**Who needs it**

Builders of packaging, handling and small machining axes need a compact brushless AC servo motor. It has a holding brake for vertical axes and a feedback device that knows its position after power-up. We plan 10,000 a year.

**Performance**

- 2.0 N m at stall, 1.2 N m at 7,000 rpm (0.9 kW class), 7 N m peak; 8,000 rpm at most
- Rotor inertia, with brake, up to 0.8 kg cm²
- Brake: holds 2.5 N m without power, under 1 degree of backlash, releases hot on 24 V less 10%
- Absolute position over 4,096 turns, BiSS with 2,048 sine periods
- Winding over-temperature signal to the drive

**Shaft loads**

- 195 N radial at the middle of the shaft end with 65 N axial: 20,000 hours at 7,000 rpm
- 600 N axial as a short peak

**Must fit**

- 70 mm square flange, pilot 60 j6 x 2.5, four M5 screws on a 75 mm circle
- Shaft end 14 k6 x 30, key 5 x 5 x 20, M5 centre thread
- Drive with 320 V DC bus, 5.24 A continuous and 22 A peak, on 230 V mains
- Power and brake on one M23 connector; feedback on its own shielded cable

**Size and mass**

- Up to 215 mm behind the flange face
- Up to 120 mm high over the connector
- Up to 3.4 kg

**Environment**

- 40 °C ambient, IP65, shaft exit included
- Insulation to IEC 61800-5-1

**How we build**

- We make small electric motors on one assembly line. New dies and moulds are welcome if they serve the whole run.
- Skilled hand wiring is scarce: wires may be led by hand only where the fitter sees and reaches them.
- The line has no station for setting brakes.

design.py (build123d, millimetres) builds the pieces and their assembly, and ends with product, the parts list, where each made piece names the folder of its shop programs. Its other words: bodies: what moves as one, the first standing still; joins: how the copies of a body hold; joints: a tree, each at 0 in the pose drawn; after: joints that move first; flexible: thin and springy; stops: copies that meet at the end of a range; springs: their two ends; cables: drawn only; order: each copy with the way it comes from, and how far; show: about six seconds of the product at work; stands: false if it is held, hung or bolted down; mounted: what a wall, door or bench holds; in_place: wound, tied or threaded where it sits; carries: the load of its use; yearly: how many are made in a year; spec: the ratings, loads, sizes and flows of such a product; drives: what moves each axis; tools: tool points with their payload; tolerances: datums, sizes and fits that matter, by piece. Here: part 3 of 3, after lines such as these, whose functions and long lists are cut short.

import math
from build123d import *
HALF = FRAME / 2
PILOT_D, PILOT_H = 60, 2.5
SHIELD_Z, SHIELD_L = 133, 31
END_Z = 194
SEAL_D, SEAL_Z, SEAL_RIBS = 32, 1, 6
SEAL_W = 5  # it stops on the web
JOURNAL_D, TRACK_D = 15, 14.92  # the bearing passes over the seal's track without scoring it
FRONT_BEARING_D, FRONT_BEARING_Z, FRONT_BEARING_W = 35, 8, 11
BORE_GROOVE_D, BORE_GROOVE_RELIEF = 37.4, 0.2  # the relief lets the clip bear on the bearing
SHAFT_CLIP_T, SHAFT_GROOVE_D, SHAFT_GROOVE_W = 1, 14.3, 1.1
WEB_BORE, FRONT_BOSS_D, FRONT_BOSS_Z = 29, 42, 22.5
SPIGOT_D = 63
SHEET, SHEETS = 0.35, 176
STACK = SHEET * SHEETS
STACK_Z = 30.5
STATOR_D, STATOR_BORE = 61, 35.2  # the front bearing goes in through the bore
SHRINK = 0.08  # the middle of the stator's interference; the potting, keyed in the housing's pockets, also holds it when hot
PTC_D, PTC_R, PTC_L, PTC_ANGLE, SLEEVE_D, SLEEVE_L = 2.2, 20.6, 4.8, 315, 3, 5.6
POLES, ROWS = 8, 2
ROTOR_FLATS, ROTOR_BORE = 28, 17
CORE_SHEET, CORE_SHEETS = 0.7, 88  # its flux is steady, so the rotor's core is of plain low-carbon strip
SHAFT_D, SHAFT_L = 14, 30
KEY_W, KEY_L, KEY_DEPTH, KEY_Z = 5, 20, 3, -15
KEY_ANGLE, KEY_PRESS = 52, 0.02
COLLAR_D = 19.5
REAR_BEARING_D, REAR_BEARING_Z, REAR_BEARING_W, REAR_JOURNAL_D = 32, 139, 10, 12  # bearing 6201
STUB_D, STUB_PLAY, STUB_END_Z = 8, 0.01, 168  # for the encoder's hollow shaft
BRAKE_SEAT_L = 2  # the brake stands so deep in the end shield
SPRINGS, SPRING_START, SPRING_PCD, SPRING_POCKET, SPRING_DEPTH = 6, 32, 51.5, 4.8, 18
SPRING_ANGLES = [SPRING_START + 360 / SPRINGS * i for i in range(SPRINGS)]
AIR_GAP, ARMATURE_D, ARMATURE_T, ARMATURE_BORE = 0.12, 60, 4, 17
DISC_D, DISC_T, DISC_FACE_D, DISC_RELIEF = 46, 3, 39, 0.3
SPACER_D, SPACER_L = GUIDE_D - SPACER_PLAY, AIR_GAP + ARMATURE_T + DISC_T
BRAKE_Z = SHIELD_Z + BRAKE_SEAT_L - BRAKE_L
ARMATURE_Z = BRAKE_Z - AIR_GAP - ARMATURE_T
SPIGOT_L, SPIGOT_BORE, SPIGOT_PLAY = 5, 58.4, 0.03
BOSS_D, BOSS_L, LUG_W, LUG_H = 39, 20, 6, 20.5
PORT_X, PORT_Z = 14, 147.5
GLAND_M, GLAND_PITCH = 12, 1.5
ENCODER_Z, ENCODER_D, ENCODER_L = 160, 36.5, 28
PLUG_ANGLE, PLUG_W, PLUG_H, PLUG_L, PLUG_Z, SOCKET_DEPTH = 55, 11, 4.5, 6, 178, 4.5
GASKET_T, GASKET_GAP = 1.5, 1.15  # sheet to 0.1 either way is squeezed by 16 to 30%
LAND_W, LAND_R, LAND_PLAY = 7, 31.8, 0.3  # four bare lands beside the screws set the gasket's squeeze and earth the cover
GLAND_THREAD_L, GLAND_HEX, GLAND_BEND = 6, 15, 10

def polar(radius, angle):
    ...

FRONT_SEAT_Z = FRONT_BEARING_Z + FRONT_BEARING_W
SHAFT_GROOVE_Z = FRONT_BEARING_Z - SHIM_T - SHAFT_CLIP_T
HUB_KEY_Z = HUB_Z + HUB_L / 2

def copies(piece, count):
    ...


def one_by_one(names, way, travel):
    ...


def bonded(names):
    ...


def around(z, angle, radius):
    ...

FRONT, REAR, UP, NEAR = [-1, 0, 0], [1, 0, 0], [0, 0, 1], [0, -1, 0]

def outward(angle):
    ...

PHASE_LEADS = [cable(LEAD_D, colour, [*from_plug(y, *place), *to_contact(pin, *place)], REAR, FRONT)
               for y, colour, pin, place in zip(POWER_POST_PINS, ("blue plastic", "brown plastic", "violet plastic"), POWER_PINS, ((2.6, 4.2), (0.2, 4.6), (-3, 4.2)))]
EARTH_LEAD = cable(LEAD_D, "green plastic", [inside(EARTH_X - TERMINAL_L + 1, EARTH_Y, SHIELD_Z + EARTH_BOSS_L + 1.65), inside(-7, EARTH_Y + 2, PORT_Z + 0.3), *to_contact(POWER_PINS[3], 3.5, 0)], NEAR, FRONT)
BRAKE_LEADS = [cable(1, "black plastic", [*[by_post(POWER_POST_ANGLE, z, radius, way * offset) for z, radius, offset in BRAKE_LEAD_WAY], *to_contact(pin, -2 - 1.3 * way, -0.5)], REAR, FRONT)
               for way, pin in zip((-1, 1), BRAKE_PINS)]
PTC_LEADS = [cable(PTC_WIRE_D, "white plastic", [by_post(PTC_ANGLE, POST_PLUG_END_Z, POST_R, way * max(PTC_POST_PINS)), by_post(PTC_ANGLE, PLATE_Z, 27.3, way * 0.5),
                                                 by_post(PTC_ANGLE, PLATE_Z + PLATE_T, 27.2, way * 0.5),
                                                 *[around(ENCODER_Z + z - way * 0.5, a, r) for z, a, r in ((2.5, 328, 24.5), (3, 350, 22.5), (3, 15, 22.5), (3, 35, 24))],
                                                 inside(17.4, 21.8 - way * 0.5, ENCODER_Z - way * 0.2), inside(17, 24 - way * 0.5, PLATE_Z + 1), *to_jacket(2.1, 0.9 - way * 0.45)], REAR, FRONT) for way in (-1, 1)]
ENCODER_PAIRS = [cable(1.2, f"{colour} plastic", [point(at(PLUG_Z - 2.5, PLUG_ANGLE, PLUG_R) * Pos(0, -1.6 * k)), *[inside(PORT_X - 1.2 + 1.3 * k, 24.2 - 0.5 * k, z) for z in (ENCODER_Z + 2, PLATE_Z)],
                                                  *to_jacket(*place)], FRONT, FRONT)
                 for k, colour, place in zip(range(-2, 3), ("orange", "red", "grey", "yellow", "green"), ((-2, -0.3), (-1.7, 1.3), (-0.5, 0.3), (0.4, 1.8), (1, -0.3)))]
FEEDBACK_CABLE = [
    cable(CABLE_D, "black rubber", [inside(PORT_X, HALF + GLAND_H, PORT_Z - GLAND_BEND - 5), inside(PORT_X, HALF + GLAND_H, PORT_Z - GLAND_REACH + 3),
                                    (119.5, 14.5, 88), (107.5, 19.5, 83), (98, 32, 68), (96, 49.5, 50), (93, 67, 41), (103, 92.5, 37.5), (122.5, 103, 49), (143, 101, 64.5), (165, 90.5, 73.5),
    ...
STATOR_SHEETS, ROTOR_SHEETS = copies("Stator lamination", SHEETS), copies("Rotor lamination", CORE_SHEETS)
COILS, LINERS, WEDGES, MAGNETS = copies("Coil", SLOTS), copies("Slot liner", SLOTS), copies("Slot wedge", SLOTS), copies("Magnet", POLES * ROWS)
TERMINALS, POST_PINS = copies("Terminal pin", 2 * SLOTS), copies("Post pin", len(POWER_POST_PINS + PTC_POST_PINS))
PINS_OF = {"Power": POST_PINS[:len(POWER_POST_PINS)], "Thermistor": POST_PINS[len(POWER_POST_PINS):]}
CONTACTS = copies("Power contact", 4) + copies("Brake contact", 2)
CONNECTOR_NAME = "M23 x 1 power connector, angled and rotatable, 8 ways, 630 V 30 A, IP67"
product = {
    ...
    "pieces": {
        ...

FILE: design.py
        "Power plug": {"bought": "keyed crimp plug, 3 ways, pitch 3.96, 600 V 10 A, 150 C", "material": "PA46", "finish": "white plastic", "grams": 0.9},
        "Thermistor plug": {"bought": "crimp plug, 2 ways, pitch 2.5, 150 C", "material": "PA46", "finish": "white plastic", "grams": 0.4},
        "Cover screw, thread lock": {"bought": "ISO4762 M3x30", "finish": "blackened steel"},
        "Connector O-ring": {"bought": "ORING 18x1.5", "material": "rubber FKM"},
        "Connector base": {"bought": CONNECTOR_NAME, "material": "zinc", "finish": "nickel", "grams": 19},
        "Connector elbow": {"bought": CONNECTOR_NAME, "material": "zinc", "finish": "nickel", "grams": 70},
        "Connector insert": {"bought": CONNECTOR_NAME, "material": "PA66", "finish": "black plastic", "grams": 5},
        "Power contact": {"bought": "crimp pin contact 2 mm, 30 A", "material": "brass", "finish": "gold", "grams": 1.1},
        "Brake contact": {"bought": "crimp pin contact 1 mm, 7 A", "material": "brass", "finish": "gold", "grams": 0.4},
        "Connector screw, thread lock": {"bought": "ISO4762 M3x8", "finish": "blackened steel"},
        "Protective cap": {"bought": "push-on protective cap for M23 threads", "material": "LDPE", "finish": "#c8322d plastic", "grams": 2.5},
        "Cable gland": {"bought": "swivel elbow cable gland M12 x 1.5 for cable of 3.5 to 7, with its sealing rings of FKM, IP68, 125 C", "material": "PA6-GF30", "finish": "black plastic", "grams": 7,
                        "threads": [{"male": True, "d": GLAND_M, "pitch": GLAND_PITCH, "from": [0, 0, 0], "to": [0, 0, -GLAND_THREAD_L]}]},
    },
    "bodies": {
        "stator": ["Housing-1"],
        "rotor": ["Shaft-1", "Shaft key-1", *copies("Balance plate", 2), *ROTOR_SHEETS, *MAGNETS, "Magnet band-1", "Front bearing inner ring-1", "Rear bearing inner ring-1", "Bearing shim-1", "Shaft circlip-1",
                  "Hub key-1", "Brake hub-1", "Friction disc-1", "Encoder hub-1", "Encoder screw, thread lock-1"],  # the disc also floats along its hub, by half the air gap
        "armature": ["Armature-1"],
    },
    "joins": [
        *bonded(STATOR_SHEETS), *bonded(ROTOR_SHEETS),  # the strip carries a bonding varnish
        *[[sheet, "Housing-1", "press"] for sheet in STATOR_SHEETS],  # the stack is shrunk into the heated housing
        *[[sheet, "Shaft-1", "press"] for sheet in ROTOR_SHEETS],
        *[[coil, f"End insulator-{i}", "tie"] for coil in COILS for i in (1, 2)],
        *[[pin, "End insulator-2", "press"] for pin in TERMINALS],
        *[[pin, COILS[i // 2], "solder"] for i, pin in enumerate(TERMINALS)],
        *[[name, "Connection board-1", "solder"] for name in (*TERMINALS, *POST_PINS, "Thermistor-1")],
        *[[f"{kind} post-1", pin, "overmould"] for kind, pins in PINS_OF.items() for pin in pins],
        ["Thermistor sleeve-1", "Thermistor-1", "press"],  # it is shrunk on
        *[[name, "Potting-1", "glue"] for name in ("Housing-1", "Thermistor-1", "Connection board-1", "Power post-1", "Thermistor post-1", *copies("End insulator", 2), *COILS, *LINERS, *WEDGES)],
        *[[magnet, f"Balance plate-{1 + i // POLES}", "glue"] for i, magnet in enumerate(MAGNETS)],
        *[[magnet, "Magnet band-1", "glue"] for magnet in MAGNETS],
        *[[name, "Shaft-1", "press"] for name in (*copies("Balance plate", 2), "Brake hub-1", "Shaft key-1", "Hub key-1", "Front bearing inner ring-1", "Rear bearing inner ring-1")],
        ["Front bearing outer ring-1", "Housing-1", "press"],  # a transition fit; web and circlip hold it
        ["Shaft seal-1", "Housing-1", "press"],  # its rubber is 0.2 larger before it goes in
        ["Shaft circlip-1", "Shaft-1", "snap"],
        ["Bore circlip-1", "Housing-1", "snap"],
        ["Brake coil-1", "Brake bobbin-1", "tie"],
        *[[name, "Brake potting-1", "glue"] for name in ("Brake body-1", "Brake bobbin-1", "Brake coil-1")],
        ["Encoder plug-1", "Encoder-1", "press"],  # it latches
        *[[f"{kind} plug-1", pin, "press"] for kind, pins in PINS_OF.items() for pin in pins],  # their sprung contacts grip the pins
        *[[name, "Connector insert-1", "press"] for name in CONTACTS],  # they latch
        ["Protective cap-1", "Connector elbow-1", "press"],  # it is 0.3 tighter before it stretches over the thread
        *[[name, "Housing-1", "glue"] for name in copies("Label", 2)],
    ],
    "joints": [
        {"name": "brake release", "type": "slide", "on": "stator", "moves": "armature", "at": around(ARMATURE_Z + ARMATURE_T / 2, 0, 0), "axis": REAR, "range": [0, AIR_GAP]},
        {"name": "shaft", "type": "hinge", "on": "stator", "moves": "rotor", "at": around(FRONT_BEARING_Z + FRONT_BEARING_W / 2, 0, 0), "axis": FRONT, "after": {"brake release": AIR_GAP}},
    ],
    "stops": [{"joint": "brake release", "at": 0, "between": ["Armature-1", "Friction disc-1"]}, {"joint": "brake release", "at": AIR_GAP, "between": ["Armature-1", "Brake body-1"]}],
    "springs": [{"copy": name, "from": ["stator", around(BRAKE_Z + SPRING_DEPTH, a, SPRING_PCD / 2)], "to": ["armature", around(BRAKE_Z - AIR_GAP, a, SPRING_PCD / 2)]}
                for a, name in zip(SPRING_ANGLES, copies("Brake spring", SPRINGS))],
    "drives": [{"joint": "shaft", "by": ["Coil-1", "Magnet-1"], "rated": 2, "peak": 7, "speed": 8000 * 6, "brake": True}],  # by all coils and magnets; 2 N m at stall, 1.2 at the rated 7000 rpm
    "tools": [{"on": "Shaft-1", "at": around(KEY_Z, 0, 0), "payload_kg": 19.9}],
    # Supply: all rails come from the servo drive in its cabinet, which also holds the fuses and takes the stop button.
    #   320 V bus, three phases, 5.24 A lasting and 22 A peak: contacts U, V, W -> 0.75 mm2 leads -> power plug -> power post -> connection board -> terminal pins -> coils in star
    #   24 V, 0.45 A, from the drive's brake output: two 1 mm contacts -> brake coil
    #   5 V, 0.1 A, with clock, data, sine and cosine: feedback cable (125 C, as its gland) -> plug -> encoder
    #   thermistor input: feedback cable -> thermistor plug -> thermistor post -> its own island on the board, 5 mm from live copper -> sleeved PTC in the winding
    #   earth: fourth 2 mm contact -> ring terminal on the end shield -> housing and cover, through bare screwed faces
    "cables": [*PHASE_LEADS, EARTH_LEAD, *BRAKE_LEADS, *PTC_LEADS, *ENCODER_PAIRS, *FEEDBACK_CABLE],
    "order": [
        *[{"group": f"{kind.lower()} post", "steps": [{"put": pins}, {"put": [f"{kind} post-1"], "from": REAR, "travel": 48}]} for kind, pins in PINS_OF.items()],  # moulded over its pins
        {"group": "sleeved thermistor", "steps": [{"put": ["Thermistor-1"]}, {"put": ["Thermistor sleeve-1"], "from": outward(PTC_ANGLE), "travel": 7}]},
        {"group": "fitted board", "steps": [
            {"put": ["Connection board-1"]},
            {"put": ["@sleeved thermistor"], "from": FRONT, "travel": 5},
            {"put": ["@power post"], "from": REAR, "travel": 5}, {"put": ["@thermistor post"], "from": REAR, "travel": 5}]},
        {"group": "wound stator", "steps": [
            {"put": STATOR_SHEETS[:1]}, *one_by_one(STATOR_SHEETS[1:], REAR, 2),  # the press tool stacks them
            {"put": ["End insulator-1"], "from": FRONT, "travel": 5}, {"put": ["End insulator-2"], "from": REAR, "travel": 5},
            {"put": TERMINALS, "from": REAR, "travel": 8},
            {"put": LINERS, "from": REAR, "travel": 75},
            {"put": COILS, "in_place": "wound"},
            {"put": WEDGES, "from": REAR, "travel": 75},
            {"put": ["@fitted board"], "from": REAR, "travel": 10}]},
        {"group": "magnet rotor", "steps": [
            {"put": ["Shaft-1"]},
            *one_by_one(["Balance plate-1", *ROTOR_SHEETS], REAR, 140),  # the sheets go on in bonded packs
            *[{"put": [name], "from": outward(KEY_ANGLE + 360 / POLES * i), "travel": 5} for i, name in enumerate(MAGNETS)],
            {"put": ["Balance plate-2"], "from": REAR, "travel": 80},
            {"put": ["Magnet band-1"], "in_place": "wound"},
            {"put": ["Hub key-1"], "from": outward(KEY_ANGLE), "travel": 6},
            {"put": ["Brake hub-1"], "from": REAR, "travel": 66}]},
        {"group": "brake magnet", "steps": [
            {"put": ["Brake bobbin-1"]}, {"put": ["Brake coil-1"], "in_place": "wound"},
            {"put": ["Brake body-1"], "from": REAR, "travel": 22}, {"put": ["Brake potting-1"], "in_place": "poured"}]},
        {"group": "shield with brake and rotor", "steps": [
            {"put": ["End shield-1"]},
            {"put": ["Shield O-ring-1"], "from": FRONT, "travel": 8},
            {"put": ["@brake magnet"], "from": FRONT, "travel": 12},
            {"put": copies("Brake spring", SPRINGS), "from": FRONT, "travel": 20},
            {"put": ["Armature-1"], "from": FRONT, "travel": 8},  # the coil is fed, and holds it down until the screws are tight
            {"put": copies("Brake spacer", 3), "from": FRONT, "travel": 8},
            {"put": ["Friction disc-1"], "from": FRONT, "travel": 6},
            {"put": ["@magnet rotor"], "from": FRONT, "travel": 68},  # the hub enters the disc in full view, while the disc lies loose
            {"put": ["Rear bearing inner ring-1", "Rear bearing outer ring-1"], "from": REAR, "travel": 32},
            {"put": ["Counterplate-1"], "from": FRONT, "travel": 140},
            {"put": copies("Brake screw, thread lock", 3), "from": FRONT, "travel": 42}]},
        {"put": ["Housing-1"]},
        {"put": ["@wound stator"], "from": REAR, "travel": 115},
        {"put": ["Potting-1"], "in_place": "poured"},
        {"put": ["Front bearing inner ring-1", "Front bearing outer ring-1"], "from": REAR, "travel": 140},
        {"put": ["Bore circlip-1"], "from": REAR, "travel": 130},  # a sleeve holds it shut on its way through the stator
        {"put": ["@shield with brake and rotor"], "from": REAR, "travel": 178},  # a mandrel in the shaft's M5 hole runs ahead through the front bearing, centres the rotor and draws it home
        {"put": copies("Shield screw, thread lock", 4), "from": REAR, "travel": 38},
        {"put": ["Bearing shim-1"], "from": FRONT, "travel": 42},
        {"put": ["Shaft circlip-1"], "from": FRONT, "travel": 42},
        {"put": ["Shaft seal-1"], "from": FRONT, "travel": 40},
        {"put": ["Cable gland-1"], "from": UP, "travel": 10},
        {"put": ["Power plug-1", "Thermistor plug-1"], "from": REAR, "travel": 28},
        {"put": ["Earth terminal-1"], "from": REAR, "travel": 26},
        {"put": ["Lock washer-1"], "from": REAR, "travel": 26},
        {"put": ["Earth screw-1"], "from": REAR, "travel": 32},
        {"put": ["Wave washer-1"], "from": REAR, "travel": 22},
        {"put": ["Encoder plate-1"], "from": REAR, "travel": 20},
        {"put": copies("Plate screw, thread lock", 3), "from": REAR, "travel": 22},
        {"put": ["Encoder-1", "Encoder hub-1", "Encoder tether-1"], "from": REAR, "travel": 14},
        {"put": ["Encoder screw, thread lock-1"], "from": REAR, "travel": 30},
        {"put": copies("Tether screw, thread lock", 2), "from": REAR, "travel": 40},
        {"put": ["Encoder plug-1"], "path": [[-5, 0, 0], [0, *polar(12, PLUG_ANGLE)]]},
        {"put": ["Connector O-ring-1"], "from": UP, "travel": 5},
        {"put": ["Connector base-1"], "from": UP, "travel": 5},
        {"put": copies("Connector screw, thread lock", 4), "from": UP, "travel": 22},
        {"group": "plug end", "steps": [
            {"put": ["Connector insert-1"]}, {"put": CONTACTS, "from": REAR, "travel": 26}]},
        {"put": ["Connector elbow-1"], "from": UP, "travel": 10},
        {"put": ["@plug end"], "from": FRONT, "travel": 32},
        {"put": ["Cover gasket-1"], "from": REAR, "travel": 28},
        {"put": ["Cover-1"], "from": REAR, "travel": 28},
        {"put": copies("Cover screw, thread lock", 4), "from": REAR, "travel": 38},
        {"put": ["Shaft key-1"], "from": outward(KEY_ANGLE), "travel": 6},
        {"put": ["Label-1"], "from": UP, "travel": 5},
        {"put": ["Label-2"], "from": NEAR, "travel": 5},
        {"put": ["Protective cap-1"], "from": FRONT, "travel": 24},
    ],
    "show": [
        {"move": {"brake release": AIR_GAP}, "seconds": 0.4},
        {"move": {"shaft": 90}, "seconds": 0.7},
        {"move": {"shaft": 180}, "seconds": 0.7},
        {"move": {"shaft": 900}, "seconds": 2},
        {"move": {"shaft": 0}, "seconds": 2},
        {"move": {"brake release": 0}, "seconds": 0.4},
    ],
    "tolerances": {
        "Housing": {"general": "ISO 2768-mK", "datums": [[HALF - 2, 0, 0], [PILOT_D / 2, 0, -1]], "features": [
            {"at": [PILOT_D / 2, 0, -1], "size": [-0.007, 0.012], "ra": 1.6},  # j6
            {"at": [FRONT_BEARING_D / 2, 0, FRONT_SEAT_Z - 4], "size": [-0.018, 0.007], "position": 0.04, "ra": 0.8},  # K7
            {"at": [STATOR_D / 2, 0, STACK_Z + STACK / 2], "size": "JS7", "position": 0.04},
            {"at": [WEB_BORE / 2 + 1, 0, FRONT_BEARING_Z], "place": 0.03},
            {"at": [(FRONT_BEARING_D + BORE_GROOVE_D) / 4, 0, FRONT_SEAT_Z - BORE_GROOVE_RELIEF], "place": 0.03},  # the circlip's groove; one blade cuts this flank and the bevel, which takes up 0.19 in all
            {"at": [HALF - 2, 0, SHIELD_Z], "place": 0.08},
            {"at": [SPIGOT_D / 2, 0, SHIELD_Z - SPIGOT_L], "size": "H7", "position": 0.04}]},

        "End shield": {"general": "ISO 2768-mK", "datums": [[HALF - 2, 0, 0], [SPIGOT_D / 2, 0, -0.7]], "features": [
            {"at": [SPIGOT_D / 2, 0, -0.7], "size": "js7"},
            {"at": [REAR_BEARING_D / 2, 0, BOSS_L / 2], "size": "H6", "position": 0.02, "ra": 0.8},
            {"at": [REAR_BEARING_D / 2 + 2, 0, BRAKE_SEAT_L], "place": 0.05},
            {"at": [REAR_BEARING_D / 2 + 2, 0, BOSS_L], "place": 0.05}]},
        "Stator lamination": {"features": [{"at": [(STATOR_D + SHRINK) / 2, 0, SHEET / 2], "size": [-0.042, 0.042]}]},  # the shrink fit; the die is ground to the middle
        "Rotor lamination": {"features": [{"at": [ROTOR_BORE / 2, 0, CORE_SHEET / 2], "size": [-0.027, 0.027]}]},  # the press fit that carries the torque
        "Cover": {"general": "ISO 2768-mK", "datums": [[HALF - 1, 0, -GASKET_GAP]], "features": [{"at": [HALF - 2, LAND_W, 0], "place": 0.03}]},
        "Cover gasket": {"datums": [[-PORT_X, HALF - 2, 0]], "features": [{"at": [-PORT_X, HALF - 2, GASKET_T], "place": 0.1}]},  # calendered sheet, called up to this band
        "Brake spacer": {"datums": [[SPACER_D / 2 - 0.4, 0, 0]], "features": [{"at": [SPACER_D / 2 - 0.4, 0, SPACER_L], "place": 0.008}]},
        "Armature": {"datums": [[DISC_D / 2, 0, 0]], "features": [{"at": [DISC_D / 2, 0, ARMATURE_T], "place": 0.008}]},
        "Friction disc": {"datums": [[DISC_D / 2 - 2, 0, 0]], "features": [{"at": [DISC_D / 2 - 2, 0, DISC_T], "place": 0.015}]},
        "Shaft": {"general": "ISO 2768-fH", "datums": [[COLLAR_D / 2 - 1, 0, FRONT_SEAT_Z], [JOURNAL_D / 2, 0, FRONT_SEAT_Z - 4]], "features": [
            {"at": [-SHAFT_D / 2, 0, KEY_Z], "size": [0, 0.012], "position": 0.035, "ra": 0.8},  # k6 starts at +0.001
            {"at": [TRACK_D / 2, 0, SEAL_Z + SEAL_W / 2], "size": "js7", "ra": 0.4},
            {"at": [(SHAFT_GROOVE_D + TRACK_D) / 4, 0, SHAFT_GROOVE_Z], "place": 0.05},
            {"at": [JOURNAL_D / 2, 0, FRONT_SEAT_Z - 4], "size": "js5", "ra": 0.4},
            {"at": [REAR_JOURNAL_D / 2, 0, REAR_BEARING_Z + 5], "size": "js5", "position": 0.015, "ra": 0.4},
            {"at": [REAR_JOURNAL_D / 2 + 1, 0, REAR_BEARING_Z], "place": 0.05},
            {"at": [ROTOR_BORE / 2, 0, STACK_Z + STACK / 2], "size": "js5"},
            {"at": [-JOURNAL_D / 2, 0, HUB_KEY_Z], "size": "js5"},
            {"at": [STUB_D / 2, 0, ENCODER_Z], "size": "js6", "position": 0.015},
            {"at": [STUB_D / 2 - 1, 0, STUB_END_Z], "place": 0.05}]},
    },
    "carries": [{"on": ["Shaft-1"], "newtons": 195}],
    "stands": False,
    "mounted": ["Housing-1"],
    "spec": {
        "size": [END_Z + SHAFT_L, None, None], "grams": 2950, "volts": 320, "watts": 900, "ip": 65, "rpm": 7000, "ambient": 40,
        "mates": [["Housing-1", "PCD 75"], ["Shaft-1", "M5"]],
        "loads": [{"joint": "shaft", "newton_metres": 7}, {"on": "Shaft-1", "newtons": 600, "way": REAR, "at": around(-SHAFT_L, 0, 0)}],
    },
}
